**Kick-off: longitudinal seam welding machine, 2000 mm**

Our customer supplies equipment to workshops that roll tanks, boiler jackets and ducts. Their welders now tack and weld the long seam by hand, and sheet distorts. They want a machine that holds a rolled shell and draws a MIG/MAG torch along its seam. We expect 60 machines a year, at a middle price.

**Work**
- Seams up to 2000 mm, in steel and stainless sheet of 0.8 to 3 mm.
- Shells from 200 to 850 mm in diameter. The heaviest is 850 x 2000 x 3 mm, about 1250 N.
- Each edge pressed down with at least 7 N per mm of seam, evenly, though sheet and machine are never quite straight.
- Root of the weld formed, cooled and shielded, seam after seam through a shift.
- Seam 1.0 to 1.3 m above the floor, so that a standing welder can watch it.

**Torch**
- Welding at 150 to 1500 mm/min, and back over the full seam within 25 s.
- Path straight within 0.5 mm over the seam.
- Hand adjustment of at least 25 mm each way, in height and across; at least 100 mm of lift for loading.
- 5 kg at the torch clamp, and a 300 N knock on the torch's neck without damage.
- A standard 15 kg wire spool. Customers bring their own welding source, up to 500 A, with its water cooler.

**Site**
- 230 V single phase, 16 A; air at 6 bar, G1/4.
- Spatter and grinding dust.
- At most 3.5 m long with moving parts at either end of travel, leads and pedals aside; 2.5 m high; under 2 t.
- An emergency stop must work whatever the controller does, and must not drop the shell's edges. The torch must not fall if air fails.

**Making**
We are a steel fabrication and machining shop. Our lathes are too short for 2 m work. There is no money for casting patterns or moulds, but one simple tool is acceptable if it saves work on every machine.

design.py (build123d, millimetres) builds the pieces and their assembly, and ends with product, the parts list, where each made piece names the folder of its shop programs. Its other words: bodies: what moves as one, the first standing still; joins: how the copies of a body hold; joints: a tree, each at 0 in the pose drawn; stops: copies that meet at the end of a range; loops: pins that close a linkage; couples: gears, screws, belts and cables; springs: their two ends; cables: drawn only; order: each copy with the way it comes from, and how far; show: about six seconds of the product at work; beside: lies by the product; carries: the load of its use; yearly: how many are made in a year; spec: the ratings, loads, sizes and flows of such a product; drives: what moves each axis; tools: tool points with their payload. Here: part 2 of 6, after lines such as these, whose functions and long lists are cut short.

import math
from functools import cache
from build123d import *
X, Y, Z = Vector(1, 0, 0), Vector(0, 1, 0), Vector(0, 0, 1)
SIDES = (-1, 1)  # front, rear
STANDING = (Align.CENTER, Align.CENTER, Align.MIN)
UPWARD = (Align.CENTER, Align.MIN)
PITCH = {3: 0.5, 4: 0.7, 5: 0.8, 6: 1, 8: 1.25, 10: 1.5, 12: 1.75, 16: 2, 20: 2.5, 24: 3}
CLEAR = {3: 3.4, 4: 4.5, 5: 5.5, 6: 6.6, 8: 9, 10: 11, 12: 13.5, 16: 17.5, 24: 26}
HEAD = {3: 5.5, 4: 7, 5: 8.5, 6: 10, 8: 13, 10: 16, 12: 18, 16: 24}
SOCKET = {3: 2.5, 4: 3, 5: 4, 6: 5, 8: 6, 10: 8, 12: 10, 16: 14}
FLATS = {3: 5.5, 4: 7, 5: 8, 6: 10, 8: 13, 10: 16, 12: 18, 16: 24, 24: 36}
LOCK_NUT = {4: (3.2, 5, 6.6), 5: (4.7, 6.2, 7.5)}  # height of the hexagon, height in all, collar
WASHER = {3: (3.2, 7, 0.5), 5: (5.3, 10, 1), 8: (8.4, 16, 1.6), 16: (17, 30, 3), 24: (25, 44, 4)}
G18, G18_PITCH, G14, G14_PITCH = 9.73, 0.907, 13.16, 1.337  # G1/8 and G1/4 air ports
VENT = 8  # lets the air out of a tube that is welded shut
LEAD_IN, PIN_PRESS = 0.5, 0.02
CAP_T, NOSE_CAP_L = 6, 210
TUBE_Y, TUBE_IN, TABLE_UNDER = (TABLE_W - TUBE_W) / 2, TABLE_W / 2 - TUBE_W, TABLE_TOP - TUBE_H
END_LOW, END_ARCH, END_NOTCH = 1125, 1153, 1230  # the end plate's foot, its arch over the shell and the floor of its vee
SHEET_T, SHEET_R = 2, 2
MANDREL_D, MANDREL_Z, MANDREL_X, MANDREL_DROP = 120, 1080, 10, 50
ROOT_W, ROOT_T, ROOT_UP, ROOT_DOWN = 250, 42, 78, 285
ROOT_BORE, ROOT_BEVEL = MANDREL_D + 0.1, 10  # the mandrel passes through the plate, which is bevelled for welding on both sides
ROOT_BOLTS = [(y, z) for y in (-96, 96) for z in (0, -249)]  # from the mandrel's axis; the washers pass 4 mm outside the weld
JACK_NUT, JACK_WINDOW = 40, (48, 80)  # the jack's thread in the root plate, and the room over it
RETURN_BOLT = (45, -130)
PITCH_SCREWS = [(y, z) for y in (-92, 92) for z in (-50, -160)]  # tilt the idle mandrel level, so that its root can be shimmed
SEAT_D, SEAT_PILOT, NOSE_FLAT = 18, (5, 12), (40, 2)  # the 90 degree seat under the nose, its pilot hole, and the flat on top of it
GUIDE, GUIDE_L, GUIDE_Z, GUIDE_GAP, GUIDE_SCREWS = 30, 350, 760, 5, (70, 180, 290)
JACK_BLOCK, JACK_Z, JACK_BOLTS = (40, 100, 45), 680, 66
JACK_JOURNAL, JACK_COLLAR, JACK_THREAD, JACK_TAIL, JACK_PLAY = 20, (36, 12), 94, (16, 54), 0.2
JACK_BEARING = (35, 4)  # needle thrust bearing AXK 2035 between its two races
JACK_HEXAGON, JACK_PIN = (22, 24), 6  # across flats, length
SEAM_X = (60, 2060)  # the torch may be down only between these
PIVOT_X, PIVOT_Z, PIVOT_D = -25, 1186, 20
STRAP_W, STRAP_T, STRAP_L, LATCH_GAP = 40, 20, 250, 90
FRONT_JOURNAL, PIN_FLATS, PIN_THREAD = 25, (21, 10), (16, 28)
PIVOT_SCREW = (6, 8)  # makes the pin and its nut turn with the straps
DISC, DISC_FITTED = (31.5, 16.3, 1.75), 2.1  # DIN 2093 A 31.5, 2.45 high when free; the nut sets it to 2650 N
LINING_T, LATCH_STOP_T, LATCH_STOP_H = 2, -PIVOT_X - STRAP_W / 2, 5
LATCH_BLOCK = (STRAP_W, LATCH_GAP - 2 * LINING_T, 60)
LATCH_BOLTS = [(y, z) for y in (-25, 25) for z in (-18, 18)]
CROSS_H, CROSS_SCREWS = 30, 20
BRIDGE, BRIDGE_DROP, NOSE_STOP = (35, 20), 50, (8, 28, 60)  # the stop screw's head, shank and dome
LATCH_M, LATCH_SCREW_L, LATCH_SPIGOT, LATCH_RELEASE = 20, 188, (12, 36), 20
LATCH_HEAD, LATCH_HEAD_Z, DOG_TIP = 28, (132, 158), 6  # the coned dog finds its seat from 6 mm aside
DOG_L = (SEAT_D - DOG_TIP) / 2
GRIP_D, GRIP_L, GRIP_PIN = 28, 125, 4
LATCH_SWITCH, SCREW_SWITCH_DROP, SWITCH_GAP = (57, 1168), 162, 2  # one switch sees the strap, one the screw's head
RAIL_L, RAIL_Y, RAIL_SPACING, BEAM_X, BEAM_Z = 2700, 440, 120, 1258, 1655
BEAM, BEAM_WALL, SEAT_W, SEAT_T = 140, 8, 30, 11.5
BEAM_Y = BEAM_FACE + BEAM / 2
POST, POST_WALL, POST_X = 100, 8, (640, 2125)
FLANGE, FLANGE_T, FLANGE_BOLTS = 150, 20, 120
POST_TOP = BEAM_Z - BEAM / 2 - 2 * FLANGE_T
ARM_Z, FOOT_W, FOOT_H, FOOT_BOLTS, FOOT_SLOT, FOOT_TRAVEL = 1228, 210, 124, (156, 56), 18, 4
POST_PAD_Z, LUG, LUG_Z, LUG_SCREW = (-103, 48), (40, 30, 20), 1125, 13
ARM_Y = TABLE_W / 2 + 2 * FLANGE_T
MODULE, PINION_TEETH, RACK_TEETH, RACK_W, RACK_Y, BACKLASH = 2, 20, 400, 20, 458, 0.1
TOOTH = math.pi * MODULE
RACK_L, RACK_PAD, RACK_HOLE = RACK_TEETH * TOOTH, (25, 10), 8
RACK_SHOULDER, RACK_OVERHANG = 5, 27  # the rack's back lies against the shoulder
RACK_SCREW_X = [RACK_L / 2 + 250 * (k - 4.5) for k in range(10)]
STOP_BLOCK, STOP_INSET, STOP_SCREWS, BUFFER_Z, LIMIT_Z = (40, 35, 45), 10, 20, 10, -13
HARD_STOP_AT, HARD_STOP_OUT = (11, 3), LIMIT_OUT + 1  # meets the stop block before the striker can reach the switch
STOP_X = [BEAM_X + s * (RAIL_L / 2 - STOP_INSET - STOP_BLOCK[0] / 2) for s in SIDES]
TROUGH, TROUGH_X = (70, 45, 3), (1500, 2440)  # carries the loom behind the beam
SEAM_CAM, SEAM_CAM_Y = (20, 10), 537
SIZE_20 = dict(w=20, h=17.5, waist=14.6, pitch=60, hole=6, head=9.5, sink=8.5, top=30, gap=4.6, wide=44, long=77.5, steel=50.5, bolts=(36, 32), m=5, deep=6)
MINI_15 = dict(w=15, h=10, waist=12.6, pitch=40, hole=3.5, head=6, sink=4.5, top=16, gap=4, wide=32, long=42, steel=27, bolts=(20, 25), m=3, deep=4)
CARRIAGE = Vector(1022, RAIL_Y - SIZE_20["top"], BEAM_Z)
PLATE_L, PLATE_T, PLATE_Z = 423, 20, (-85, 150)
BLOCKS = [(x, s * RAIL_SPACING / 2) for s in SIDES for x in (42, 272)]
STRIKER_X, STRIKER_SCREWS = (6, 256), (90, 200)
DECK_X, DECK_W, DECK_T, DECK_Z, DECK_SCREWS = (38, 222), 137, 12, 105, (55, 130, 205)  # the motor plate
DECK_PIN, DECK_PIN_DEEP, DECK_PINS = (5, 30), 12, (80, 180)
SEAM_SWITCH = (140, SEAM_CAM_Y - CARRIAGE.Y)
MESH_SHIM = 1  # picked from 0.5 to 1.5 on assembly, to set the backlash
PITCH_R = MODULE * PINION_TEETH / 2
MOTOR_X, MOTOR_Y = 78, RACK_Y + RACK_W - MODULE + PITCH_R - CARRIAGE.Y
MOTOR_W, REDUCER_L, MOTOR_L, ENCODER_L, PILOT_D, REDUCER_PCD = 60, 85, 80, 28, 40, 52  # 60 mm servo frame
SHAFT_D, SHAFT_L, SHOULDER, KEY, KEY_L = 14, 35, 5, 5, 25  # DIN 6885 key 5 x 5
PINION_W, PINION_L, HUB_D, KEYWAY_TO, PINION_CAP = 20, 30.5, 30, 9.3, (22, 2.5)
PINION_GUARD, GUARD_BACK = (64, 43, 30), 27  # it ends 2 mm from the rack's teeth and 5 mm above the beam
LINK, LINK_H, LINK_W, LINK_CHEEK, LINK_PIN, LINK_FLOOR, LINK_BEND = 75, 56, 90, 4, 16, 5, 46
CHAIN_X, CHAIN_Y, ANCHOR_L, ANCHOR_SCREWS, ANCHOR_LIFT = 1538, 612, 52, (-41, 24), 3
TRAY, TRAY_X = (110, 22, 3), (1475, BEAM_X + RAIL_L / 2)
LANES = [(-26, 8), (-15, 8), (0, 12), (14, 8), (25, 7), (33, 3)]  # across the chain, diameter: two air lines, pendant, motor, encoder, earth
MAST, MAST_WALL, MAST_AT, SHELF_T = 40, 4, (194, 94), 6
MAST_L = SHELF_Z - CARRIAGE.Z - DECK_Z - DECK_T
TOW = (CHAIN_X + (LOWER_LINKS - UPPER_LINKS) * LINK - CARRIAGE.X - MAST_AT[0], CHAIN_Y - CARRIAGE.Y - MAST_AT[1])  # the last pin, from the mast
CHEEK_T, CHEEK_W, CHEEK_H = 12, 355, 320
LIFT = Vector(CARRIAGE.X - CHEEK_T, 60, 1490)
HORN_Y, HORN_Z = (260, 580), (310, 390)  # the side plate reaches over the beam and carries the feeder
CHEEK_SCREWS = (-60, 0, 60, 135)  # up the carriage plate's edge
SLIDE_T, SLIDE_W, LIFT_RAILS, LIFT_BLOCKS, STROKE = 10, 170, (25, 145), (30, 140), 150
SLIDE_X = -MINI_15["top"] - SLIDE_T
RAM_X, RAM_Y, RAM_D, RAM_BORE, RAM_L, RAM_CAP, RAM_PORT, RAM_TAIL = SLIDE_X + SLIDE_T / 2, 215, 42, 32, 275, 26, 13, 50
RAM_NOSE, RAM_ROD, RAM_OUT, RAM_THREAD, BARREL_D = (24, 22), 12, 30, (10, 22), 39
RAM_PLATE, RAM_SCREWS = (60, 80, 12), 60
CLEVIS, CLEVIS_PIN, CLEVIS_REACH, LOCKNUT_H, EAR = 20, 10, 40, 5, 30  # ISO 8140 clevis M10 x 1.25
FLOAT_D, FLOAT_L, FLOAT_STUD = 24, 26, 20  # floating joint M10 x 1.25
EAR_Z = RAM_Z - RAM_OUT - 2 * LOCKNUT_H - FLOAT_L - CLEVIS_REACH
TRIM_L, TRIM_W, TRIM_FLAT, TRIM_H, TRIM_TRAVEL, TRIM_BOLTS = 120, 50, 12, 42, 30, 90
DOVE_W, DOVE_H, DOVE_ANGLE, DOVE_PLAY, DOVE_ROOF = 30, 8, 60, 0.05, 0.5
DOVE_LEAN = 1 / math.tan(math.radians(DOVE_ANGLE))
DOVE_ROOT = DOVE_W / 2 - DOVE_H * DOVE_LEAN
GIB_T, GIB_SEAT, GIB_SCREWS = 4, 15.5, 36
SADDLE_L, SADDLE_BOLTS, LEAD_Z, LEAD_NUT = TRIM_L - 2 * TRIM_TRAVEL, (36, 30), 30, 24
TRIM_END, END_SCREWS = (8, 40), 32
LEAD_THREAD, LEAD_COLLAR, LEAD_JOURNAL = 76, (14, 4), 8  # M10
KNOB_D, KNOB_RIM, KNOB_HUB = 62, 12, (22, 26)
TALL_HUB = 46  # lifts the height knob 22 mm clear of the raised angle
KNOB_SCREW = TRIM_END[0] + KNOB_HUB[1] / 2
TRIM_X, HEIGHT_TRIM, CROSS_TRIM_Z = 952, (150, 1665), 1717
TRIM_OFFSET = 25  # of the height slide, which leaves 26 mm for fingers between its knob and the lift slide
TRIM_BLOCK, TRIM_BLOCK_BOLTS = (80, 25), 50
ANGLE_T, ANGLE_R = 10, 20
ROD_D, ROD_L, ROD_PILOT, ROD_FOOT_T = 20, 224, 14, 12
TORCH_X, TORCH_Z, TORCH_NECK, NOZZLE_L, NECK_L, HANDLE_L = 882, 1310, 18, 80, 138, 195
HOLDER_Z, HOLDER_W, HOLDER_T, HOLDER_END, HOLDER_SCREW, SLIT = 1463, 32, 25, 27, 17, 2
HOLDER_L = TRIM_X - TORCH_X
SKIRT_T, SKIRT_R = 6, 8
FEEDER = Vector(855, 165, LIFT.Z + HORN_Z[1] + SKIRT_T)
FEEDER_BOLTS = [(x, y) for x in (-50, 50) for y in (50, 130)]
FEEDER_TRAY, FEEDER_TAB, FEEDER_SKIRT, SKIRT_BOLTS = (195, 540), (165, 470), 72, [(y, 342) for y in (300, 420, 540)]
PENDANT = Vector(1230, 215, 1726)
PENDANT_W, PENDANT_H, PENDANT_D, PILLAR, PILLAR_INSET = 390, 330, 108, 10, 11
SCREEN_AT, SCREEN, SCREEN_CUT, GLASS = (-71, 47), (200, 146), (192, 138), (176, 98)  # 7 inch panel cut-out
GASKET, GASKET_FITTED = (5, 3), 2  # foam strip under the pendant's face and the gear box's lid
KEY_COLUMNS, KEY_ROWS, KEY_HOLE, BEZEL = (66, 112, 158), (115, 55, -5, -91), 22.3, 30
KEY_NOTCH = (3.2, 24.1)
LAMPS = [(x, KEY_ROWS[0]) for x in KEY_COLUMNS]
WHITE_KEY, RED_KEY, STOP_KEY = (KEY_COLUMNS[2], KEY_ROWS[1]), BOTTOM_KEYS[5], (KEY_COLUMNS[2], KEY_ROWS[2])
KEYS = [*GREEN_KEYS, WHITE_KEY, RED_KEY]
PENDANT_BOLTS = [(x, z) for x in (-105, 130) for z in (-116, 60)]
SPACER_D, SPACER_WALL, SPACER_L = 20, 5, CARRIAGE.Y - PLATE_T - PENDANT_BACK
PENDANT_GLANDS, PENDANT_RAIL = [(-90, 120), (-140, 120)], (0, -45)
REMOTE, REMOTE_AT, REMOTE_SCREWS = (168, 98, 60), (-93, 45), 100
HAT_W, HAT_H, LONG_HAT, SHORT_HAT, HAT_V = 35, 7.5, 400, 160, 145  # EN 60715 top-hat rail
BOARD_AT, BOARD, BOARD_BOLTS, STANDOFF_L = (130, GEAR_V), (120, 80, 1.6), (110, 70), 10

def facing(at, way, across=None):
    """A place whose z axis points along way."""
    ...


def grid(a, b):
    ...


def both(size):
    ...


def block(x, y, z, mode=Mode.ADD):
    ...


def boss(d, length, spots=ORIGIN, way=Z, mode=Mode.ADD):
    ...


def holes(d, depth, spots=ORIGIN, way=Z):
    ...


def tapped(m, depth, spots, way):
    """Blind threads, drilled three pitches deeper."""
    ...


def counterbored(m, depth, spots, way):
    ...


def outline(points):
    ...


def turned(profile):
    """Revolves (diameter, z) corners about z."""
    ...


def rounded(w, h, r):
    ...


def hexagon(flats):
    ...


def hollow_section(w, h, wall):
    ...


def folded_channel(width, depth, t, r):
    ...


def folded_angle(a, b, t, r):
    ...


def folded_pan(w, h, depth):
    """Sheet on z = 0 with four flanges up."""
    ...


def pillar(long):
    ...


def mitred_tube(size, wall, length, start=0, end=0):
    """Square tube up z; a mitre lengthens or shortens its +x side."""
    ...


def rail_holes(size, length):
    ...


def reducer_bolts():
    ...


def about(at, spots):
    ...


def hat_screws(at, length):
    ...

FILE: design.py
@cache
def make_root_plate():
    with BuildPart() as plate:
        with BuildSketch():
            with Locations((0, -ROOT_DOWN)):
                Rectangle(ROOT_W, ROOT_DOWN + ROOT_UP, align=UPWARD)
            Circle(ROOT_BORE / 2, mode=Mode.SUBTRACT)
            with Locations(*about((0, MANDREL_DROP / 2), ROOT_BOLTS)):
                SlotOverall(MANDREL_DROP + 24, CLEAR[24], rotation=90, mode=Mode.SUBTRACT)
            with Locations((0, JACK_NUT - ROOT_DOWN)):
                RectangleRounded(*JACK_WINDOW, 11, align=UPWARD, mode=Mode.SUBTRACT)
        extrude(amount=ROOT_T)
        chamfer(plate.edges().filter_by(GeomType.CIRCLE).sort_by(SortBy.RADIUS)[-2:], ROOT_BEVEL)
        holes(24, JACK_NUT + 11, [(0, -ROOT_DOWN, JACK_BLOCK[0] / 2)], Y)
        tapped(12, 20, [RETURN_BOLT], Z)
        holes(10, ROOT_T, PITCH_SCREWS)
        holes(CLEAR[10], ROOT_T / 2, PITCH_SCREWS)
    return plate.part


@cache
def make_root_guide():
    with BuildPart() as bar:
        block(both(GUIDE), both(GUIDE), (0, GUIDE_L))
        holes(12, GUIDE, [(0, -GUIDE / 2, z) for z in GUIDE_SCREWS], Y)
    return bar.part


@cache
def make_jack_block():
    deep, wide, high = JACK_BLOCK
    with BuildPart() as jack:
        block(both(deep), both(wide), (0, high))
        holes(JACK_JOURNAL, high)
        counterbored(12, deep, [(-deep / 2, y, high / 2) for y in both(JACK_BOLTS)], X)
    return jack.part


def relief(m):
    """Diameter and width of the undercut at a thread's end."""
    return m - 1.5 * PITCH[m], 2 * PITCH[m]


JACK_SHOULDER = -JACK_BEARING[1] - JACK_BLOCK[2] - JACK_PLAY
JACK_PIN_Z = JACK_SHOULDER - WASHER[16][2] - JACK_HEXAGON[1] / 2


@cache
def make_jack_screw():
    """z = 0 is the collar's underside; M24 lifts the root plate, and the tail takes the hexagon."""
    (collar, thick), (neck, neck_l) = JACK_COLLAR, relief(24)
    top, journal, tail, end = thick + JACK_THREAD, JACK_JOURNAL - 0.06, JACK_TAIL[0] - 0.05, JACK_SHOULDER - JACK_TAIL[1]
    with BuildPart() as screw:
        turned([(0, end), (tail - 3, end), (tail, end + 1.5), (tail, JACK_SHOULDER), (journal - 1, JACK_SHOULDER), (journal, JACK_SHOULDER + LEAD_IN),
                (journal, 0), (collar, 0), (collar, thick), (neck, thick), (neck, thick + neck_l), (24, thick + neck_l), (24, top - 2), (20, top), (0, top)])
        holes(JACK_PIN - PIN_PRESS, collar, [(0, -collar / 2, JACK_PIN_Z)], Y)
    return screw.part


@cache
def make_jack_hexagon():
    flats, long = JACK_HEXAGON
    with BuildPart() as collar:
        extrude(hexagon(flats), long / 2, both=True)
        holes(JACK_TAIL[0], long, [(0, 0, -long / 2)])
        holes(JACK_PIN - PIN_PRESS, flats, [(0, -flats / 2, 0)], Y)
    return collar.part


# ---------------------------------------------------------------- latch


@cache
def make_latch_stop():
    """Lies under the block; the straps shut against its two ears."""
    _, wide, high = LATCH_BLOCK
    with BuildPart() as plate:
        with BuildSketch():
            with Locations((0, END_ARCH - PIVOT_Z)):
                Rectangle(wide, PIVOT_Z + high / 2 - END_ARCH, align=UPWARD)
                Rectangle(LATCH_GAP + 2 * STRAP_T, LATCH_STOP_H, align=UPWARD)
        extrude(amount=LATCH_STOP_T)
        holes(CLEAR[10], LATCH_STOP_T, LATCH_BOLTS)
    return plate.part


@cache
def make_latch_block():
    deep, wide, high = LATCH_BLOCK
    with BuildPart() as lug:
        Box(deep, wide, high)
        holes(PIVOT_D, wide, [(0, -wide / 2, 0)], Y)
        counterbored(10, deep, [(-deep / 2, y, z) for y, z in LATCH_BOLTS], X)
    return lug.part


STRAP_SCREWS = [(x, y) for x in (STRAP_L - CROSS_H / 2, BRIDGE_DROP) for y in both(CROSS_SCREWS)]


def strap(journal):
    with BuildSketch() as sketch:
        Circle(STRAP_W / 2)
        Rectangle(STRAP_L, STRAP_W, align=(Align.MIN, Align.CENTER))
    extrude(sketch.sketch, STRAP_T)
    holes(journal, STRAP_T)
    counterbored(8, STRAP_T, [(x, y, STRAP_T) for x, y in STRAP_SCREWS], -Z)


@cache
def make_latch_strap():
    with BuildPart() as bar:
        strap(FRONT_JOURNAL)
        holes(PIVOT_SCREW[0], STRAP_W / 2, [(0, -STRAP_W / 2, STRAP_T / 2)], Y)
    return bar.part


@cache
def make_rear_latch_strap():
    with BuildPart() as bar:
        strap(PIVOT_D)
        holes(12, STRAP_T, [(SCREW_SWITCH_DROP, 0)])  # M12 x 1
    return bar.part


def cross_bar(wide, high, m):
    with BuildPart() as bar:
        Box(wide, LATCH_GAP, high)
        holes(m, high, [(0, 0, -high / 2)])
        for s in SIDES:
            tapped(8, 18, [(x, s * LATCH_GAP / 2, 0) for x in both(CROSS_SCREWS)], Y * -s)
    return bar.part


@cache
def make_latch_crosspiece():
    return cross_bar(STRAP_W, CROSS_H, LATCH_M)


@cache
def make_latch_bridge():
    """Carries the stop that the nose is screwed up against, so that the bar comes to the same height each time."""
    return cross_bar(*BRIDGE, 12)


PIN_SHOULDER, PIN_STEP = -LATCH_BLOCK[1] / 2, LATCH_GAP / 2 + STRAP_T - 1
PIN_HEAD = -LATCH_GAP / 2 - STRAP_T - 2 - PIN_FLATS[1]


@cache
def make_latch_pin():
    """Its shoulder bears on the block, and its nut and springs press the rear strap on the lining."""
    (m, long), (flats, flats_l), front, rear = PIN_THREAD, PIN_FLATS, FRONT_JOURNAL - 0.05, PIVOT_D - 0.05
    end = PIN_STEP + long
    with BuildPart() as pin:
        turned([(0, PIN_HEAD), (front - 2, PIN_HEAD), (front, PIN_HEAD + 1), (front, PIN_SHOULDER), (rear, PIN_SHOULDER), (rear, PIN_STEP - LEAD_IN),
                (rear - 1, PIN_STEP), (m, PIN_STEP), (m, end - 1.5), (m - 3, end), (0, end)])
        for s in SIDES:  # spanner flats
            block((s * flats / 2, s * flats), both(front), (PIN_HEAD, PIN_HEAD + flats_l), Mode.SUBTRACT)
    return pin.part


@cache
def make_latch_screw():
    """z = 0 is the shoulder on the grip; the coned dog sits in the nose's seat."""
    (spigot, spigot_l), (neck, neck_l), (under, over) = LATCH_SPIGOT, relief(LATCH_M), LATCH_HEAD_Z
    spigot -= 0.05
    with BuildPart() as screw:
        turned([(0, -spigot_l), (spigot - 2, -spigot_l), (spigot, 1 - spigot_l), (spigot, 0), (LATCH_M - 4, 0), (LATCH_M, 2), (LATCH_M, under - neck_l),
                (neck, under - neck_l), (neck, under), (LATCH_HEAD, under), (LATCH_HEAD, over), (SEAT_D, over), (SEAT_D, LATCH_SCREW_L - DOG_L),
                (DOG_TIP, LATCH_SCREW_L), (0, LATCH_SCREW_L)])
        holes(GRIP_PIN - PIN_PRESS, 2 * spigot, [(0, -spigot, -spigot_l / 2)], Y)
    return screw.part


@cache
def make_latch_grip():
    with BuildPart() as grip:  # knurled
        turned([(0, 0), (GRIP_D - 4, 0), (GRIP_D, -2), (GRIP_D, 4 - GRIP_L), (GRIP_D - 8, -GRIP_L), (0, -GRIP_L)])
        holes(LATCH_SPIGOT[0], LATCH_SPIGOT[1] + 2, way=-Z)
        holes(GRIP_PIN - PIN_PRESS, GRIP_D, [(0, -GRIP_D / 2, -LATCH_SPIGOT[1] / 2)], Y)
    return grip.part


# ---------------------------------------------------------------- posts and guide beam


@cache
def make_post_pad():
    with BuildPart() as pad:
        block(both(FOOT_W), (TABLE_UNDER - ARM_Z, POST_PAD_Z[1]), (0, FLANGE_T))
        block(both(LUG[0]), POST_PAD_Z, (0, FLANGE_T))  # reaches down between two gap screws
        fillet(pad.edges().filter_by(Axis.Z), 5)
        holes(16, FLANGE_T, grid(*FOOT_BOLTS))
    return pad.part


@cache
def make_post_lug():
    with BuildPart() as lug:
        block(both(LUG[0]), (0, LUG[1]), (0, LUG[2]))
        holes(12, LUG[2], [(0, LUG_SCREW, 0)])
    return lug.part


@cache
def make_post_foot():
    with BuildPart() as foot:
        with BuildSketch():
            RectangleRounded(FOOT_W, FOOT_H, 10)
            with Locations(*grid(*FOOT_BOLTS)):
                SlotCenterToCenter(2 * FOOT_TRAVEL, FOOT_SLOT, rotation=90, mode=Mode.SUBTRACT)
        extrude(amount=FLANGE_T)
    return foot.part


@cache
def make_post_arm():
    with BuildPart() as tube:
        mitred_tube(POST, POST_WALL, BEAM_Y - ARM_Y, end=45)
        holes(VENT, POST_WALL, [(POST / 2, 0, POST)], -X)
    return tube.part


@cache
def make_post():
    with BuildPart() as tube:
        mitred_tube(POST, POST_WALL, POST_TOP - ARM_Z, start=-45)
    return tube.part


def flange(hole):
    with BuildPart() as plate:
        extrude(rounded(FLANGE, FLANGE, 5), FLANGE_T)
        holes(hole, FLANGE_T, grid(FLANGE_BOLTS, FLANGE_BOLTS))
    return plate.part


@cache
def make_post_cap():
    return flange(CLEAR[12])


@cache
def make_beam_flange():
    return flange(12)


@cache
def make_guide_beam():
    with BuildPart() as tube:
        extrude(hollow_section(BEAM, BEAM, BEAM_WALL), RAIL_L / 2 - CAP_T, both=True)
        holes(VENT, BEAM_WALL, [(0, -BEAM / 2, 0)], Y)
        holes(6, BEAM_WALL, [(-BEAM / 2, 0, x + u - BEAM_X) for x in STOP_X for u in both(STOP_SCREWS)], X)
    return tube.part


@cache
def make_rail_seat():
    """Ground after welding; M5 at 60 mm for a size 20 profile rail."""
    with BuildPart() as seat:
        block(both(RAIL_L), (SIZE_20["w"] / 2 - SEAT_W, SIZE_20["w"] / 2), (0, SEAT_T))
        holes(5, SEAT_T, [(x, 0, 0) for x in rail_holes(SIZE_20, RAIL_L)])
    return seat.part


@cache
def make_rack_seat():
    """Seat and shoulder are milled after welding; y = 0 is the rack's back."""
    wide, high = RACK_PAD
    with BuildPart() as seat:
        block((RACK_OVERHANG, RACK_L - RACK_OVERHANG), (-RACK_SHOULDER, wide - RACK_SHOULDER), (0, high + RACK_SHOULDER))
        block((0, RACK_L), (0, wide), (high, high + RACK_SHOULDER), Mode.SUBTRACT)
        holes(6, high, [(x, RACK_HOLE, 0) for x in RACK_SCREW_X])
    return seat.part


@cache
def make_seam_cam():
    """The seam switch sees it only while the torch is over the fingers."""
    with BuildPart() as cam:
        block(SEAM_X, both(SEAM_CAM[0]), (0, SEAM_CAM[1]))
    return cam.part


@cache
def make_chain_tray():
    wide, high, t = TRAY
    with BuildPart() as tray:
        extrude(Plane.YZ * folded_channel(wide, high, t, t), TRAY_X[1] - TRAY_X[0])
        holes(CLEAR[5], t, [(CHAIN_X + ANCHOR_SCREWS[0] - TRAY_X[0], y, 0) for y in both(ANCHOR_SCREWS[1])])
    return tray.part


@cache
def make_cable_trough():
    wide, high, t = TROUGH
    with BuildPart() as trough:
        extrude(Plane.YZ * folded_channel(wide, high, t, t), TROUGH_X[1] - TROUGH_X[0])
    return trough.part


@cache
def make_stop_block():
    """Its +x face carries the buffer and the limit switch."""
    long, deep, high = STOP_BLOCK
    with BuildPart() as stop:
        Box(long, deep, high)
        counterbored(6, deep, [(x, -deep / 2, 0) for x in both(STOP_SCREWS)], Y)
        tapped(6, 20, [(long / 2, 0, BUFFER_Z)], -X)
        holes(12, long, [(long / 2, 0, LIMIT_Z)], -X)  # M12 x 1
    return stop.part


# ---------------------------------------------------------------- carriage


@cache
def make_carriage_plate():
    """Seen from the front; z = 0 is its back."""
    pendant = PENDANT - CARRIAGE
    with BuildPart() as plate:
        block((0, PLATE_L), PLATE_Z, (0, PLATE_T))
        counterbored(5, PLATE_T, [(x + u, z + v, PLATE_T) for x, z in BLOCKS for u, v in grid(*SIZE_20["bolts"])], -Z)
        counterbored(8, PLATE_T, [(x, 0, PLATE_T) for x in STRIKER_SCREWS], -Z)
        counterbored(6, PLATE_T, [(x, DECK_Z + DECK_T / 2, PLATE_T) for x in DECK_SCREWS], -Z)
        holes(DECK_PIN[0], PLATE_T, [(x, DECK_Z + DECK_T / 2) for x in DECK_PINS])
        holes(8, PLATE_T, about((pendant.X, pendant.Z), PENDANT_BOLTS))
        tapped(8, 20, [(0, z, PLATE_T / 2) for z in CHEEK_SCREWS], X)
    return plate.part


@cache
def make_striker():
    with BuildPart() as bar:
        block(STRIKER_X, (0, STOP_BLOCK[1]), both(STOP_BLOCK[2]))
        tapped(8, 18, [(x, 0, 0) for x in STRIKER_SCREWS], Y)
        for x, s in zip(STRIKER_X, SIDES):
            tapped(6, 18, [(x, HARD_STOP_AT[0], s * HARD_STOP_AT[1])], X * -s)
    return bar.part


@cache
def make_mesh_shim():
    with BuildPart() as shim:
        block(DECK_X, (0, DECK_T), (0, MESH_SHIM))
        holes(CLEAR[6], MESH_SHIM, [(x, DECK_T / 2) for x in (*DECK_SCREWS, *DECK_PINS)])
    return shim.part


@cache
def make_motor_plate():
    """Its edge is milled square after welding, and dowelled to the carriage plate."""
    with BuildPart() as plate:
        block(DECK_X, (MESH_SHIM, DECK_W), (0, DECK_T))
        holes(PILOT_D, DECK_T, [(MOTOR_X, MOTOR_Y)])
        holes(CLEAR[5], DECK_T, about((MOTOR_X, MOTOR_Y), reducer_bolts()))
        holes(2 * VENT, DECK_T, [MAST_AT])  # vents the mast
        holes(12, DECK_T, [SEAM_SWITCH])  # M12 x 1
        tapped(6, 15, [(x, MESH_SHIM, DECK_T / 2) for x in DECK_SCREWS], Y)
        holes(DECK_PIN[0] - PIN_PRESS, DECK_PIN_DEEP, [(x, MESH_SHIM, DECK_T / 2) for x in DECK_PINS], Y)
        with Locations(*[facing((x, MESH_SHIM + DECK_PIN_DEEP, DECK_T / 2), Y) for x in DECK_PINS]):  # the drill's point
            Cone(DECK_PIN[0] / 2 - 0.1, 0.2, 0.3 * DECK_PIN[0] - 0.2, align=STANDING, mode=Mode.SUBTRACT)
    return plate.part


@cache
def make_chain_mast():
    with BuildPart() as tube:
        extrude(hollow_section(MAST, MAST, MAST_WALL), MAST_L)
    return tube.part


@cache
def make_chain_shelf():
    edge, left, near, far = MAST / 2 + 6, TOW[0] - ANCHOR_L, TOW[1] - LINK_W / 2, TOW[1] + LINK_W / 2
    with BuildPart() as shelf:
        extrude(outline([(-edge, -edge), (edge, -edge), (edge, far), (left, far), (left, near), (-edge, near)]), SHELF_T, dir=Z)
        fillet(shelf.edges().filter_by(Axis.Z), 5)
        holes(5, SHELF_T, [(TOW[0] + ANCHOR_SCREWS[0], TOW[1] + y) for y in both(ANCHOR_SCREWS[1])])
    return shelf.part


def gear_outline():
    """Involute teeth of 20 degrees, one on +x."""
    pressure = math.radians(20)
    base, root, tip = PITCH_R * math.cos(pressure), PITCH_R - 1.25 * MODULE, PITCH_R + MODULE
    half = (TOOTH / 2 - BACKLASH) / (2 * PITCH_R) + math.tan(pressure) - pressure
    rolls = [math.sqrt((tip / base) ** 2 - 1) * k / 5 for k in range(6)]
    flank = [(base * math.hypot(1, roll), half - roll + math.atan(roll)) for roll in rolls]
    step = 2 * math.pi / PINION_TEETH

    def polar(r, angle):
        return r * math.cos(angle), r * math.sin(angle)

    with BuildSketch() as sketch:
        with BuildLine():
            for middle in (k * step for k in range(PINION_TEETH)):
                for s in SIDES:
                    Line(polar(root, middle + s * half), polar(base, middle + s * half))
                    Spline(*[polar(r, middle + s * angle) for r, angle in flank])
                ThreePointArc(*[polar(tip, middle + s * flank[-1][1]) for s in (-1, 0, 1)])
                ThreePointArc(*[polar(root, middle + angle) for angle in (half, step / 2, step - half)])
        make_face()
    return sketch.sketch


@cache
def make_pinion():
    with BuildPart() as pinion:
        extrude(gear_outline(), PINION_W, dir=Z)
        boss(HUB_D, PINION_L)
        holes(SHAFT_D, PINION_L)
        chamfer(pinion.edges().group_by(Axis.Z)[-1], LEAD_IN)
        block((0, KEYWAY_TO), both(KEY), (0, PINION_L), Mode.SUBTRACT)
    return pinion.part


@cache
def make_pinion_guard():
    """Welded under the motor plate, round the pinion's sides and back; the rack closes the front."""
    wide, deep, high = PINION_GUARD
    with BuildPart() as guard:
        extrude(folded_channel(wide, deep, SHEET_T, SHEET_R), high)
    return guard.part


@cache
def make_pinion_cap():
    with BuildPart() as cap:
        boss(*PINION_CAP)
        holes(CLEAR[5], PINION_CAP[1])
    return cap.part


@cache
def make_feeder_tray():
    """Upside down: z = 0 is its top, and the skirt stands up along x = 0."""
    (wide, long), reach = FEEDER_TRAY, LIFT.X - FEEDER.X
    with BuildPart() as tray:
        extrude(Pos(reach, long / 2 - 5) * rounded(wide, long, 10), SKIRT_T)
        extrude(Plane.XZ.offset(-FEEDER_TAB[1]) * folded_angle(reach, FEEDER_SKIRT, SKIRT_T, SKIRT_R), FEEDER_TAB[1] - FEEDER_TAB[0])
        holes(6, SKIRT_T, about((reach, 0), FEEDER_BOLTS))
        holes(CLEAR[8], SKIRT_T, [(0, LIFT.Y + y - FEEDER.Y, FEEDER.Z - LIFT.Z - z) for y, z in SKIRT_BOLTS], X)
    return tray.part


# ---------------------------------------------------------------- air lift

CHEEK_BOLTS = [(CARRIAGE.Y - PLATE_T / 2 - LIFT.Y, CARRIAGE.Z + z - LIFT.Z) for z in CHEEK_SCREWS]
LIFT_BLOCK_SCREWS = [(y + v, z + u) for y in LIFT_RAILS for z in LIFT_BLOCKS for u, v in grid(*MINI_15["bolts"])]
TRIM_BLOCK_SCREWS = [(HEIGHT_TRIM[0] + TRIM_BLOCK[1] / 2 - LIFT.Y, HEIGHT_TRIM[1] + z - LIFT.Z) for z in both(TRIM_BLOCK_BOLTS)]


@cache
def make_side_plate():
    """The top edge, which seats the cylinder plate, is milled square."""
    with BuildPart() as plate:
        with BuildSketch():
            Polygon((0, 0), (CHEEK_W, 0), (CHEEK_W, HORN_Z[0]), (HORN_Y[1], HORN_Z[0]), (HORN_Y[1], HORN_Z[1]), (HORN_Y[0], HORN_Z[1]),
                    (HORN_Y[0], CHEEK_H), (0, CHEEK_H), align=None)
            fillet(vertices(), 4)
        extrude(amount=CHEEK_T)
        holes(CLEAR[8], CHEEK_T, CHEEK_BOLTS)
        holes(8, CHEEK_T, SKIRT_BOLTS)
        counterbored(3, CHEEK_T, [(y, z, CHEEK_T) for y, z in LIFT_BLOCK_SCREWS], -Z)
        tapped(6, 16, [(RAM_Y + y, CHEEK_H, CHEEK_T / 2) for y in both(RAM_SCREWS)], -Y)
    return plate.part


@cache
def make_cylinder_plate():
    long, wide, thick = RAM_PLATE
    with BuildPart() as plate:
        block((CHEEK_T - RAM_X - long, CHEEK_T - RAM_X), both(wide), (0, thick))
        fillet(plate.edges().filter_by(Axis.Z).group_by(Axis.X)[0], 15)
        holes(RAM_NOSE[0] + 0.5, thick)
        holes(CLEAR[6], thick, [(CHEEK_T / 2 - RAM_X, y) for y in both(RAM_SCREWS)])
    return plate.part


@cache
def make_lift_slide():
    with BuildPart() as plate:
        with BuildSketch():
            RectangleRounded(SLIDE_W, CHEEK_H, 4, align=Align.MIN)
            with Locations((SLIDE_W, EAR_Z)):
                SlotCenterToCenter(2 * (RAM_Y - SLIDE_W), EAR)
        extrude(amount=SLIDE_T)
        holes(CLEVIS_PIN, SLIDE_T, [(RAM_Y, EAR_Z)])
        holes(3, SLIDE_T, [(y, CHEEK_H / 2 + z) for y in LIFT_RAILS for z in rail_holes(MINI_15, CHEEK_H)])
        holes(CLEAR[6], SLIDE_T, TRIM_BLOCK_SCREWS)
    return plate.part


# ---------------------------------------------------------------- trim slides and torch holder

GIB_Z = TRIM_FLAT + DOVE_H / 2
ANGLE_Y = HEIGHT_TRIM[0] - TRIM_H
ANGLE_LEGS = (ANGLE_Y + TRIM_L / 2, CROSS_TRIM_Z + ANGLE_T - HEIGHT_TRIM[1] + SADDLE_L / 2)


@cache
def make_trim_block():
    wide, deep = TRIM_BLOCK
    right = LIFT.X + SLIDE_X - TRIM_X + TRIM_OFFSET
    with BuildPart() as bar:
        block((right - wide, right), (0, deep), both(TRIM_L))
        tapped(5, 13, [(0, 0, z) for z in both(TRIM_BOLTS)], Y)
        tapped(6, 13, [(right, deep / 2, z) for z in both(TRIM_BLOCK_BOLTS)], -X)
    return bar.part


@cache
def make_trim_base():
    half = [(TRIM_W / 2, 0), (TRIM_W / 2, TRIM_FLAT), (DOVE_ROOT, TRIM_FLAT), (DOVE_W / 2, TRIM_FLAT + DOVE_H)]
    with BuildPart() as base:
        extrude(Plane.YZ * outline([(s * y, z) for s in (1, -1) for y, z in half[::s]]), TRIM_L / 2, both=True)
        counterbored(5, TRIM_FLAT + DOVE_H, [(x, 0, TRIM_FLAT + DOVE_H) for x in both(TRIM_BOLTS)], -Z)
        for s in SIDES:
            tapped(5, 10, [(s * TRIM_L / 2, y, TRIM_FLAT / 2) for y in both(END_SCREWS)], X * -s)
    return base.part


@cache
def make_trim_saddle():
    mouth, deep = DOVE_ROOT + DOVE_PLAY, DOVE_H + DOVE_ROOF
    roof = mouth + deep * DOVE_LEAN
    way = [(-mouth, TRIM_FLAT), (mouth + GIB_T, TRIM_FLAT), (roof + GIB_T, TRIM_FLAT + deep), (-roof, TRIM_FLAT + deep)]
    with BuildPart() as saddle:
        block(both(SADDLE_L), both(TRIM_W), (TRIM_FLAT, TRIM_H))
        extrude(Plane.YZ * outline(way), SADDLE_L / 2, both=True, mode=Mode.SUBTRACT)
        holes(10, SADDLE_L / 2, [(SADDLE_L / 2, 0, LEAD_Z)], -X)
        holes(LEAD_COLLAR[0] + 1, SADDLE_L / 2 - LEAD_NUT, [(SADDLE_L / 2, 0, LEAD_Z)], -X)
        holes(CLEAR[10], SADDLE_L / 2, [(-SADDLE_L / 2, 0, LEAD_Z)], X)
        tapped(5, 12, [(x, y, TRIM_H) for x, y in grid(*SADDLE_BOLTS)], -Z)
        holes(4, TRIM_W / 4, [(x, TRIM_W / 2, GIB_Z) for x in both(GIB_SCREWS)], -Y)
    return saddle.part


@cache
def make_trim_gib():
    """z = 0 is its lower edge; the gib screws sit in its two seats."""
    foot, top = DOVE_ROOT + DOVE_PLAY, DOVE_W / 2 + DOVE_PLAY
    with BuildPart() as gib:
        extrude(Plane.YZ * outline([(foot, 0), (foot + GIB_T, 0), (top + GIB_T, DOVE_H), (top, DOVE_H)]), SADDLE_L / 2 - 1, both=True)
        holes(CLEAR[4], GIB_T, [(x, GIB_SEAT, DOVE_H / 2) for x in both(GIB_SCREWS)], Y)
    return gib.part


@cache
def make_trim_end():
    thick, high = TRIM_END
    with BuildPart() as plate:
        extrude(Pos(0, high / 2) * rounded(TRIM_W, high, 3), thick)
        holes(LEAD_JOURNAL, thick, [(0, LEAD_Z)])
        holes(CLEAR[5], thick, [(x, TRIM_FLAT / 2) for x in both(END_SCREWS)])
    return plate.part


LEAD_TOP = TRIM_END[0] + KNOB_HUB[1] + 2
LEAD_FLAT = LEAD_JOURNAL / 2 - 1


@cache
def make_lead_screw():
    """z = 0 is the collar's thrust face."""
    (collar, thick), (neck, neck_l), journal = LEAD_COLLAR, relief(10), LEAD_JOURNAL - 0.04
    tip = -thick - LEAD_THREAD
    with BuildPart() as screw:
        turned([(0, tip), (8, tip), (10, tip + 1), (10, -thick - neck_l), (neck, -thick - neck_l), (neck, -thick), (collar, -thick), (collar, 0),
                (journal, 0), (journal, LEAD_TOP - LEAD_IN), (journal - 1, LEAD_TOP), (0, LEAD_TOP)])
        block((LEAD_FLAT, collar), both(collar), (KNOB_SCREW - 4, KNOB_SCREW + 4), Mode.SUBTRACT)  # flat for the knob's set screw
    return screw.part


def knob(hub_l):
    hub, top = KNOB_HUB[0], hub_l + KNOB_RIM
    with BuildPart() as wheel:  # the rim is knurled
        turned([(0, 0), (hub - 1, 0), (hub, LEAD_IN), (hub, hub_l), (KNOB_D - 3, hub_l), (KNOB_D, hub_l + 1.5), (KNOB_D, top - 1.5), (KNOB_D - 3, top),
                (hub, top), (hub - 4, top + 2), (0, top + 2)])
        holes(LEAD_JOURNAL, top + 2)
        holes(5, hub / 2, [(hub / 2, 0, KNOB_HUB[1] / 2)], -X)
    return wheel.part


@cache
def make_trim_knob():
    return knob(KNOB_HUB[1])


@cache
def make_height_knob():
    return knob(TALL_HUB)


@cache
def make_trim_angle():
    """Upside down: the long leg carries the cross slide, the short one is screwed to the height slide's saddle."""
    with BuildPart() as angle:
        extrude(Plane.XZ * folded_angle(*ANGLE_LEGS, ANGLE_T, ANGLE_R), TRIM_W / 2, both=True)
        extrude(Plane.XZ.offset(-TRIM_W / 2) * folded_angle(2 * (ANGLE_R + ANGLE_T), ANGLE_LEGS[1], ANGLE_T, ANGLE_R), -TRIM_OFFSET)
        holes(5, ANGLE_T, [(ANGLE_Y + x, 0) for x in both(TRIM_BOLTS)])
        holes(CLEAR[5], ANGLE_T, [(0, TRIM_OFFSET + y, ANGLE_LEGS[1] - SADDLE_L / 2 + z) for z, y in grid(*SADDLE_BOLTS)], X)
    return angle.part


@cache
def make_rod_foot():
    with BuildPart() as foot:
        extrude(rounded(TRIM_W, TRIM_W, 3), ROD_FOOT_T)
        holes(ROD_PILOT, ROD_FOOT_T)
        holes(CLEAR[5], ROD_FOOT_T, grid(*SADDLE_BOLTS))
    return foot.part


@cache
def make_torch_rod():
    """Its pilot and shoulder square it in the foot for welding."""
    pilot, top = ROD_PILOT - 0.3, ROD_FOOT_T - 1
    with BuildPart() as rod:
        turned([(0, -ROD_L), (ROD_D - 2, -ROD_L), (ROD_D, 1 - ROD_L), (ROD_D, 0), (pilot, 0), (pilot, top - 1), (pilot - 2, top), (0, top)])
    return rod.part


HOLDER_SCREWS = (-HOLDER_SCREW, HOLDER_L + HOLDER_SCREW)


@cache
def make_torch_holder():
    """Insulates the torch; a slit clamp at each end."""
    with BuildPart() as arm:
        block((-HOLDER_END, HOLDER_L + HOLDER_END), both(HOLDER_W), (0, HOLDER_T))
        holes(TORCH_NECK, HOLDER_T)
        holes(ROD_D, HOLDER_T, [(HOLDER_L, 0)])
        block((-HOLDER_END, 0), both(SLIT), (0, HOLDER_T), Mode.SUBTRACT)
        block((HOLDER_L, HOLDER_L + HOLDER_END), both(SLIT), (0, HOLDER_T), Mode.SUBTRACT)
        holes(CLEAR[5], HOLDER_W, [(x, -HOLDER_W / 2, HOLDER_T / 2) for x in HOLDER_SCREWS], Y)
    return arm.part


# ---------------------------------------------------------------- pendant

PILLARS = grid(PENDANT_W - 2 * PILLAR_INSET, PENDANT_H - 2 * PILLAR_INSET)

@cache
def make_pendant_box():
    """The flanges run on into the corners, which are welded shut."""
    deep, bend = PENDANT_D - GASKET_FITTED, SHEET_R + SHEET_T
    with BuildPart() as box:
        folded_pan(PENDANT_W, PENDANT_H, deep)
        for s in SIDES:
            block((s * PENDANT_W / 2, s * (PENDANT_W / 2 - SHEET_T)), both(PENDANT_H - 2 * SHEET_T - 0.4), (bend + 1, deep))
            block(both(PENDANT_W - 2 * SHEET_T - 0.4), (s * PENDANT_H / 2, s * (PENDANT_H / 2 - SHEET_T)), (bend + 1, deep))
        holes(CLEAR[8], SHEET_T, PENDANT_BOLTS)
        holes(CLEAR[4], SHEET_T, PILLARS)
        holes(20.5, SHEET_T, PENDANT_GLANDS)  # M20 glands
        holes(CLEAR[4], SHEET_T, hat_screws(PENDANT_RAIL, SHORT_HAT))
        holes(CLEAR[4], SHEET_T, [(REMOTE_AT[0] + x, PENDANT_H / 2, PENDANT_D + SHEET_T - REMOTE_AT[1]) for x in both(REMOTE_SCREWS)], -Y)
    return box.part


@cache
def make_pendant_face():
    with BuildPart() as face:
        with BuildSketch():
            RectangleRounded(PENDANT_W, PENDANT_H, 4)
            with Locations(SCREEN_AT):
                RectangleRounded(*SCREEN_CUT, 1, mode=Mode.SUBTRACT)
            with Locations(*KEYS):
                Rectangle(KEY_NOTCH[0], KEY_NOTCH[1] - KEY_HOLE / 2, align=UPWARD, mode=Mode.SUBTRACT)
        extrude(amount=SHEET_T)
        holes(KEY_HOLE, SHEET_T, [*LAMPS, *KEYS, STOP_KEY])  # IEC 60947-5-1, 22 mm
        holes(CLEAR[4], SHEET_T, PILLARS)
    return face.part


@cache
def make_pendant_pillar():
    return pillar(PENDANT_D - SHEET_T)


@cache
def make_pendant_spacer():
    with BuildPart() as spacer:
        boss(SPACER_D, SPACER_L)
        holes(SPACER_D - 2 * SPACER_WALL, SPACER_L)
    return spacer.part


# ---------------------------------------------------------------- bought: fasteners


@cache
def make_cap_screw(m, length):
    with BuildPart() as screw:
        boss(m, length, way=-Z)
        boss(HEAD[m], m)
        extrude(Plane.XY.offset(m) * hexagon(SOCKET[m]), -0.55 * m, mode=Mode.SUBTRACT)
    return screw.part


@cache
def make_button_screw(m, length):
    head, high = {3: 5.7, 4: 7.6, 5: 9.5}[m], 0.55 * m
    with BuildPart() as screw:
        turned([(0, -length), (m, -length), (m, 0), (head, 0), (0.9 * head, 0.4 * high), (0.45 * head, high), (0, high)])
        extrude(Plane.XY.offset(high) * hexagon((m + 1) / 2), -0.3 * m, mode=Mode.SUBTRACT)
    return screw.part


@cache
def make_hex_bolt(m, length):
    with BuildPart() as bolt:
        boss(m, length, way=-Z)
        extrude(hexagon(FLATS[m]), 0.625 * m)
    return bolt.part


@cache
def make_set_screw(m, length):
    with BuildPart() as screw:
        boss(m, length, way=-Z)
        extrude(hexagon(m / 2), -m / 2, mode=Mode.SUBTRACT)
    return screw.part


@cache
def make_nut(m, high, flats=None):
    with BuildPart() as nut:
        extrude(hexagon(flats or FLATS[m]), high)
        holes(m, high)
    return nut.part


@cache
def make_lock_nut(m):
    body, high, collar = LOCK_NUT[m]
    with BuildPart() as nut:
        extrude(hexagon(FLATS[m]), body)
        boss(collar, high)
        holes(m, high)
    return nut.part


@cache
def make_latch_spring():
    """A disc spring, as fitted."""
    outside, bore, thick = DISC
    with BuildPart() as disc:
        turned([(outside, 0), (outside, thick), (bore, DISC_FITTED), (bore, DISC_FITTED - thick)])
    return disc.part


@cache
def make_ring(outside, bore, thick):
    with BuildPart() as ring:
        boss(outside, thick)
        holes(bore, thick)
    return ring.part


@cache
def make_pivot_nut():
    with BuildPart() as nut:
        turned([(0, 0), (34.5, 0), (34.5, 2.4), (FLATS[16], 5), (22, 5), (22, 19), (0, 19)])
        extrude(hexagon(FLATS[16]), 15)
        holes(16, 19)
    return nut.part


@cache
def make_nose_stop():
    """z = 0 is the crown of its domed head."""
    head, shank, dome = NOSE_STOP
    with BuildPart() as screw:
        extrude(hexagon(FLATS[12]), head)
        with Locations(facing((0, 0, dome), X)):
            Sphere(dome, mode=Mode.INTERSECT)
        boss(12, shank, [(0, 0, head)])
    return screw.part


@cache
def make_gasket(wide, high):
    strip, thick = GASKET
    with BuildPart() as gasket:
        extrude(rounded(wide, high, 4), thick)
        block(both(wide - 2 * strip), both(high - 2 * strip), (0, thick), Mode.SUBTRACT)
    return gasket.part


@cache
def make_door_earth_stud():
    with BuildPart() as stud:
        boss(5, 12)
    return stud.part


@cache
def make_washer(m):
    bore, outside, thick = WASHER[m]
    with BuildPart() as washer:
        boss(outside, thick)
        holes(bore, thick)
    return washer.part


@cache
def make_dowel(d, length):
    with BuildPart() as pin:
        boss(d, length)
        chamfer(pin.edges().filter_by(GeomType.CIRCLE), 0.4)
    return pin.part


@cache
def make_lifting_eye():
    outer, inner, collar = 72, 40, 40
    with BuildPart() as eye:
        turned([(0, -30), (20, -30), (20, 0), (collar, 0), (collar, 6), (9, 14), (0, 14)])
        with Locations(facing((0, 0, outer / 2 + 0.5), Y)):
            Torus((outer + inner) / 4, (outer - inner) / 4)
    return eye.part


@cache
def make_shaft_key():
    with BuildPart() as key:
        with BuildSketch(Plane.YZ):
            SlotOverall(KEY_L, KEY, rotation=90)
        extrude(amount=KEY)
    return key.part


@cache
def make_board_standoff():
    with BuildPart() as standoff:
        extrude(hexagon(FLATS[3]), STANDOFF_L)
        boss(3, 6, way=-Z)
        holes(3, 6, [(0, 0, STANDOFF_L)], -Z)
    return standoff.part


@cache
def make_cable_lug(m):
    """Its barrel points along +x."""
    with BuildPart() as lug:
        boss(2 * m, m / 4)
        block((0, 2 * m), both(1.2 * m), (0, m / 4))
        boss(1.5 * m, 2 * m, [(1.8 * m, 0, 0.8 * m)], X)
        holes(CLEAR[m], m)
    return lug.part


# ---------------------------------------------------------------- bought: guides and drive


def rail_section(size, play=0):
    w, n, h = size["w"] / 2 + play, size["waist"] / 2 + play, size["h"]
    half = [(w, 0), (w, 0.45 * h), (n, 0.58 * h), (n, 0.68 * h), (w, 0.8 * h), (w, 0.95 * h + play), (w - 0.05 * h, h + play)]
    return Plane.YZ * outline([(s * y, z) for s in (1, -1) for y, z in half[::s]])


def profile_rail(size, length):
    spots = [(x, 0, size["h"]) for x in rail_holes(size, length)]
    with BuildPart() as rail:
        extrude(rail_section(size), length / 2, both=True)
        holes(size["hole"], size["h"], spots, -Z)
        holes(size["head"], size["sink"], spots, -Z)
    return rail.part


def rail_block(size):
    with BuildPart() as runner:
        block(both(size["steel"]), both(size["wide"]), (size["gap"], size["top"]))
        block(both(size["long"]), both(size["wide"] - 1), (size["gap"], size["top"] - 1))  # end caps and wipers
        extrude(rail_section(size, 0.05), size["long"], both=True, mode=Mode.SUBTRACT)
        holes(size["m"], size["deep"], [(x, y, size["top"]) for x, y in grid(*size["bolts"])], -Z)
    return runner.part


@cache
def make_travel_rail():
    return profile_rail(SIZE_20, RAIL_L)


@cache
def make_travel_block():
    return rail_block(SIZE_20)


@cache
def make_lift_rail():
    return profile_rail(MINI_15, CHEEK_H)


@cache
def make_lift_block():
    return rail_block(MINI_15)


@cache
def make_rack():
    """Its back is y = 0, and it begins in the middle of a gap."""
    lean, line = math.tan(math.radians(20)), RACK_W - MODULE
    root, tip = TOOTH / 4 - 1.25 * MODULE * lean, TOOTH / 4 + MODULE * lean
    floor = line - 1.25 * MODULE
    teeth = [(k * TOOTH + x, y) for k in range(RACK_TEETH) for x, y in ((root, floor), (tip, RACK_W), (TOOTH - tip, RACK_W), (TOOTH - root, floor))]
    with BuildPart() as rack:
        extrude(Face(Wire.make_polygon([(RACK_L, floor), (RACK_L, 0), (0, 0), (0, floor), *teeth])), RACK_W, dir=Z)
        counterbored(6, RACK_W, [(x, RACK_HOLE, RACK_W) for x in RACK_SCREW_X], -Z)
        holes(6, RACK_HOLE, [(x - 14, 0, 12) for x in RACK_SCREW_X], Y)  # spare fixing holes in its back, as sold
    return rack.part


@cache
def make_reducer():
    with BuildPart() as case:
        boss(MOTOR_W - 0.5, REDUCER_L - 25)
        extrude(Plane.XY.offset(REDUCER_L) * rounded(MOTOR_W, MOTOR_W, 6), -25)
        boss(PILOT_D - 0.04, 3, way=-Z)
        holes(17.1, 23, [(0, 0, -3)])
        holes(5, 10, reducer_bolts())
    return case.part


KEY_AT = (SHAFT_D / 2 - 3, 0, -(SHAFT_L + SHOULDER) / 2)


@cache
def make_reducer_shaft():
    d = SHAFT_D - 0.02
    with BuildPart() as shaft:
        turned([(0, -SHAFT_L), (d - 1, -SHAFT_L), (d, LEAD_IN - SHAFT_L), (d, -SHOULDER), (17, -SHOULDER), (17, 19.9), (0, 19.9)])
        holes(5, 12.5, [(0, 0, -SHAFT_L)])
        add(Pos(KEY_AT) * make_shaft_key(), mode=Mode.SUBTRACT)
    return shaft.part


@cache
def make_servo_motor():
    with BuildPart() as motor:
        Box(MOTOR_W, MOTOR_W, MOTOR_L, align=STANDING)
        chamfer(motor.edges().filter_by(Axis.Z), 9)
        extrude(rounded(MOTOR_W, MOTOR_W, 6), 7)
        block((-MOTOR_W / 2 - 12, 0), both(20), (MOTOR_L - 24, MOTOR_L - 4))  # power plug
    return motor.part


@cache
def make_servo_encoder():
    with BuildPart() as encoder:
        boss(MOTOR_W - 8, ENCODER_L)
        chamfer(encoder.edges().group_by(Axis.Z)[-1], 3)
        boss(16, ENCODER_L + 8)  # plug
    return encoder.part


@cache
def make_proximity_switch(length):
    """M12 x 1; it senses at z = 0."""
    with BuildPart() as switch:
        boss(12, length, way=-Z)
        chamfer(switch.edges().filter_by(GeomType.CIRCLE), 0.7)
    return switch.part


# ---------------------------------------------------------------- bought: drag chain


def link_cheeks(pivot, root, inner):
    """A pair of round-ended cheeks: inner ones carry the pins, outer ones the bores."""
    edge = LINK_W / 2 - (2 * LINK_CHEEK if inner else LINK_CHEEK - 0.1)
    for s in SIDES:
        boss(LINK_H, LINK_CHEEK - 0.1, [(pivot, s * edge, 0)], Y * s)
        block((pivot, root), (s * edge, s * (edge + LINK_CHEEK - 0.1)), both(LINK_H))
        if inner:
            boss(LINK_PIN, 2 * LINK_CHEEK, [(pivot, s * edge, 0)], Y * s)
        else:
            holes(LINK_PIN + 0.3, LINK_CHEEK, [(pivot, s * edge, 0)], Y * s)


def link_frame(x, floor=0):
    block(x, both(LINK_W), (-LINK_H / 2 - floor, LINK_H / 2))
    block(x, both(LINK_W - 4 * LINK_CHEEK), both(LINK_H - 2 * LINK_FLOOR), Mode.SUBTRACT)


@cache
def make_chain_bar():
    """Snaps over a link's upper or lower edge."""
    top, wide = LINK_H / 2, both(13)
    with BuildPart() as bar:
        block(wide, both(LINK_W), (top - 13, top))
        block(wide, both(LINK_W - 3), (top - 10, top - 1.5), Mode.SUBTRACT)
        block(wide, both(LINK_W - 4.4), (0, top - 10), Mode.SUBTRACT)
    return bar.part


@cache
def make_chain_link():
    clear = LINK_H / 2 + 1
    with BuildPart() as link:
        link_frame((clear, LINK - clear))
        link_cheeks(0, clear, inner=True)
        link_cheeks(LINK, LINK - clear, inner=False)
        for turn in (0, 180):
            add(Pos(LINK / 2, 0, 0) * Rot(turn, 0, 0) * make_chain_bar(), mode=Mode.SUBTRACT)
    return link.part


def chain_anchor(inner, floor):
    clear = LINK_H / 2 + 1
    with BuildPart() as anchor:
        link_frame((-ANCHOR_L, -clear), floor)
        block((-ANCHOR_L, 0), both(LINK_W - 4 * LINK_CHEEK), (0, LINK_H), Mode.SUBTRACT)
        link_cheeks(0, -clear, inner)
        add(make_cable_clamp(), mode=Mode.SUBTRACT)
        holes(CLEAR[5], LINK_H, [(ANCHOR_SCREWS[0], y, 0) for y in both(ANCHOR_SCREWS[1])], -Z)
    return anchor.part


@cache
def make_cable_clamp():
    """Grips the cables at each end of the chain."""
    with BuildPart() as clamp:
        block((-ANCHOR_L, 5 - ANCHOR_L), both(LINK_W - 4 * LINK_CHEEK), (LINK_FLOOR - LINK_H / 2, 12))
        block((1.5 - ANCHOR_L, 3.5 - ANCHOR_L), both(LINK_W - 3 * LINK_CHEEK), (-15, 5))
        for lane, d in LANES:
            holes(d, 5, [(-ANCHOR_L, lane, 0)], X)
    return clamp.part


@cache
def make_fixed_anchor():
    return chain_anchor(False, 0)


@cache
def make_moving_anchor():
    return chain_anchor(True, ANCHOR_LIFT)


# ---------------------------------------------------------------- bought: air

PISTON_L = 40
RAM_PORTS = (-RAM_PORT, RAM_PORT - RAM_L)
RAM_FLAT = RAM_D / 2 - 2


@cache
def make_lift_cylinder():
    """z = 0 is the shoulder behind the nose thread; the ports face +x."""
    nose, nose_l = RAM_NOSE
    with BuildPart() as body:
        turned([(0, -RAM_L), (RAM_D - 2, -RAM_L), (RAM_D, 1 - RAM_L), (RAM_D, RAM_CAP - RAM_L), (BARREL_D, RAM_CAP - RAM_L), (BARREL_D, -RAM_CAP),
                (RAM_D, -RAM_CAP), (RAM_D, 0), (nose, 0), (nose, nose_l), (0, nose_l)])
        turned([(0, -RAM_L - RAM_TAIL), (12, -RAM_L - RAM_TAIL), (26, -RAM_L - 14), (26, -RAM_L), (0, -RAM_L)])
        holes(10, RAM_D, [(0, -RAM_D / 2, -RAM_L - 28)], Y)
        holes(RAM_BORE, STROKE + PISTON_L, [(0, 0, -PISTON_L)], -Z)
        holes(RAM_ROD + 0.1, nose_l + PISTON_L, [(0, 0, nose_l)], -Z)
        for z in RAM_PORTS:
            holes(18, 3, [(RAM_FLAT, 0, z)], X)
            holes(G18, 8, [(RAM_FLAT, 0, z)], -X)
    return body.part


@cache
def make_lift_rod():
    (m, thread), back = RAM_THREAD, -STROKE - 2 * PISTON_L
    with BuildPart() as rod:
        turned([(0, back), (RAM_BORE - 0.1, back), (RAM_BORE - 0.1, back + PISTON_L), (RAM_ROD, back + PISTON_L), (RAM_ROD, RAM_OUT), (m, RAM_OUT),
                (m, RAM_OUT + thread), (0, RAM_OUT + thread)])
    return rod.part


@cache
def make_floating_joint():
    """Takes up 0.5 mm and 5 degrees between rod and clevis; z = 0 is its socket's mouth."""
    m = RAM_THREAD[0]
    with BuildPart() as coupling:
        extrude(hexagon(17), FLOAT_L)
        boss(FLOAT_D, FLOAT_L - 12, [(0, 0, 8)])
        boss(m, FLOAT_L + FLOAT_STUD)
        holes(m, RAM_THREAD[1] - LOCKNUT_H + 1)
    return coupling.part


@cache
def make_clevis():
    """Its own origin is on the pin's axis."""
    with BuildPart() as fork:
        block(both(CLEVIS), both(CLEVIS), (-12, CLEVIS + 5))
        boss(CLEVIS - 2, CLEVIS_REACH)
        block(both(SLIDE_T + 0.4), both(CLEVIS), (-12, CLEVIS), Mode.SUBTRACT)
        holes(RAM_THREAD[0], CLEVIS_REACH - CLEVIS, [(0, 0, CLEVIS)])
        holes(CLEVIS_PIN, CLEVIS, [(-CLEVIS / 2, 0, 0)], X)
    return fork.part


@cache
def make_clevis_pin():
    d = CLEVIS_PIN - 0.05
    with BuildPart() as pin:
        turned([(0, -3), (14, -3), (14, 0), (d, 0), (d, CLEVIS), (8, CLEVIS), (8, CLEVIS + 1.05), (d, CLEVIS + 1.05), (d, CLEVIS + 3), (d - 2, CLEVIS + 4), (0, CLEVIS + 4)])
    return pin.part


@cache
def make_clevis_clip():
    with BuildPart() as clip:
        boss(16, 1)
        holes(8, 1)
        block((0, 8), both(6.5), (0, 1), Mode.SUBTRACT)
    return clip.part
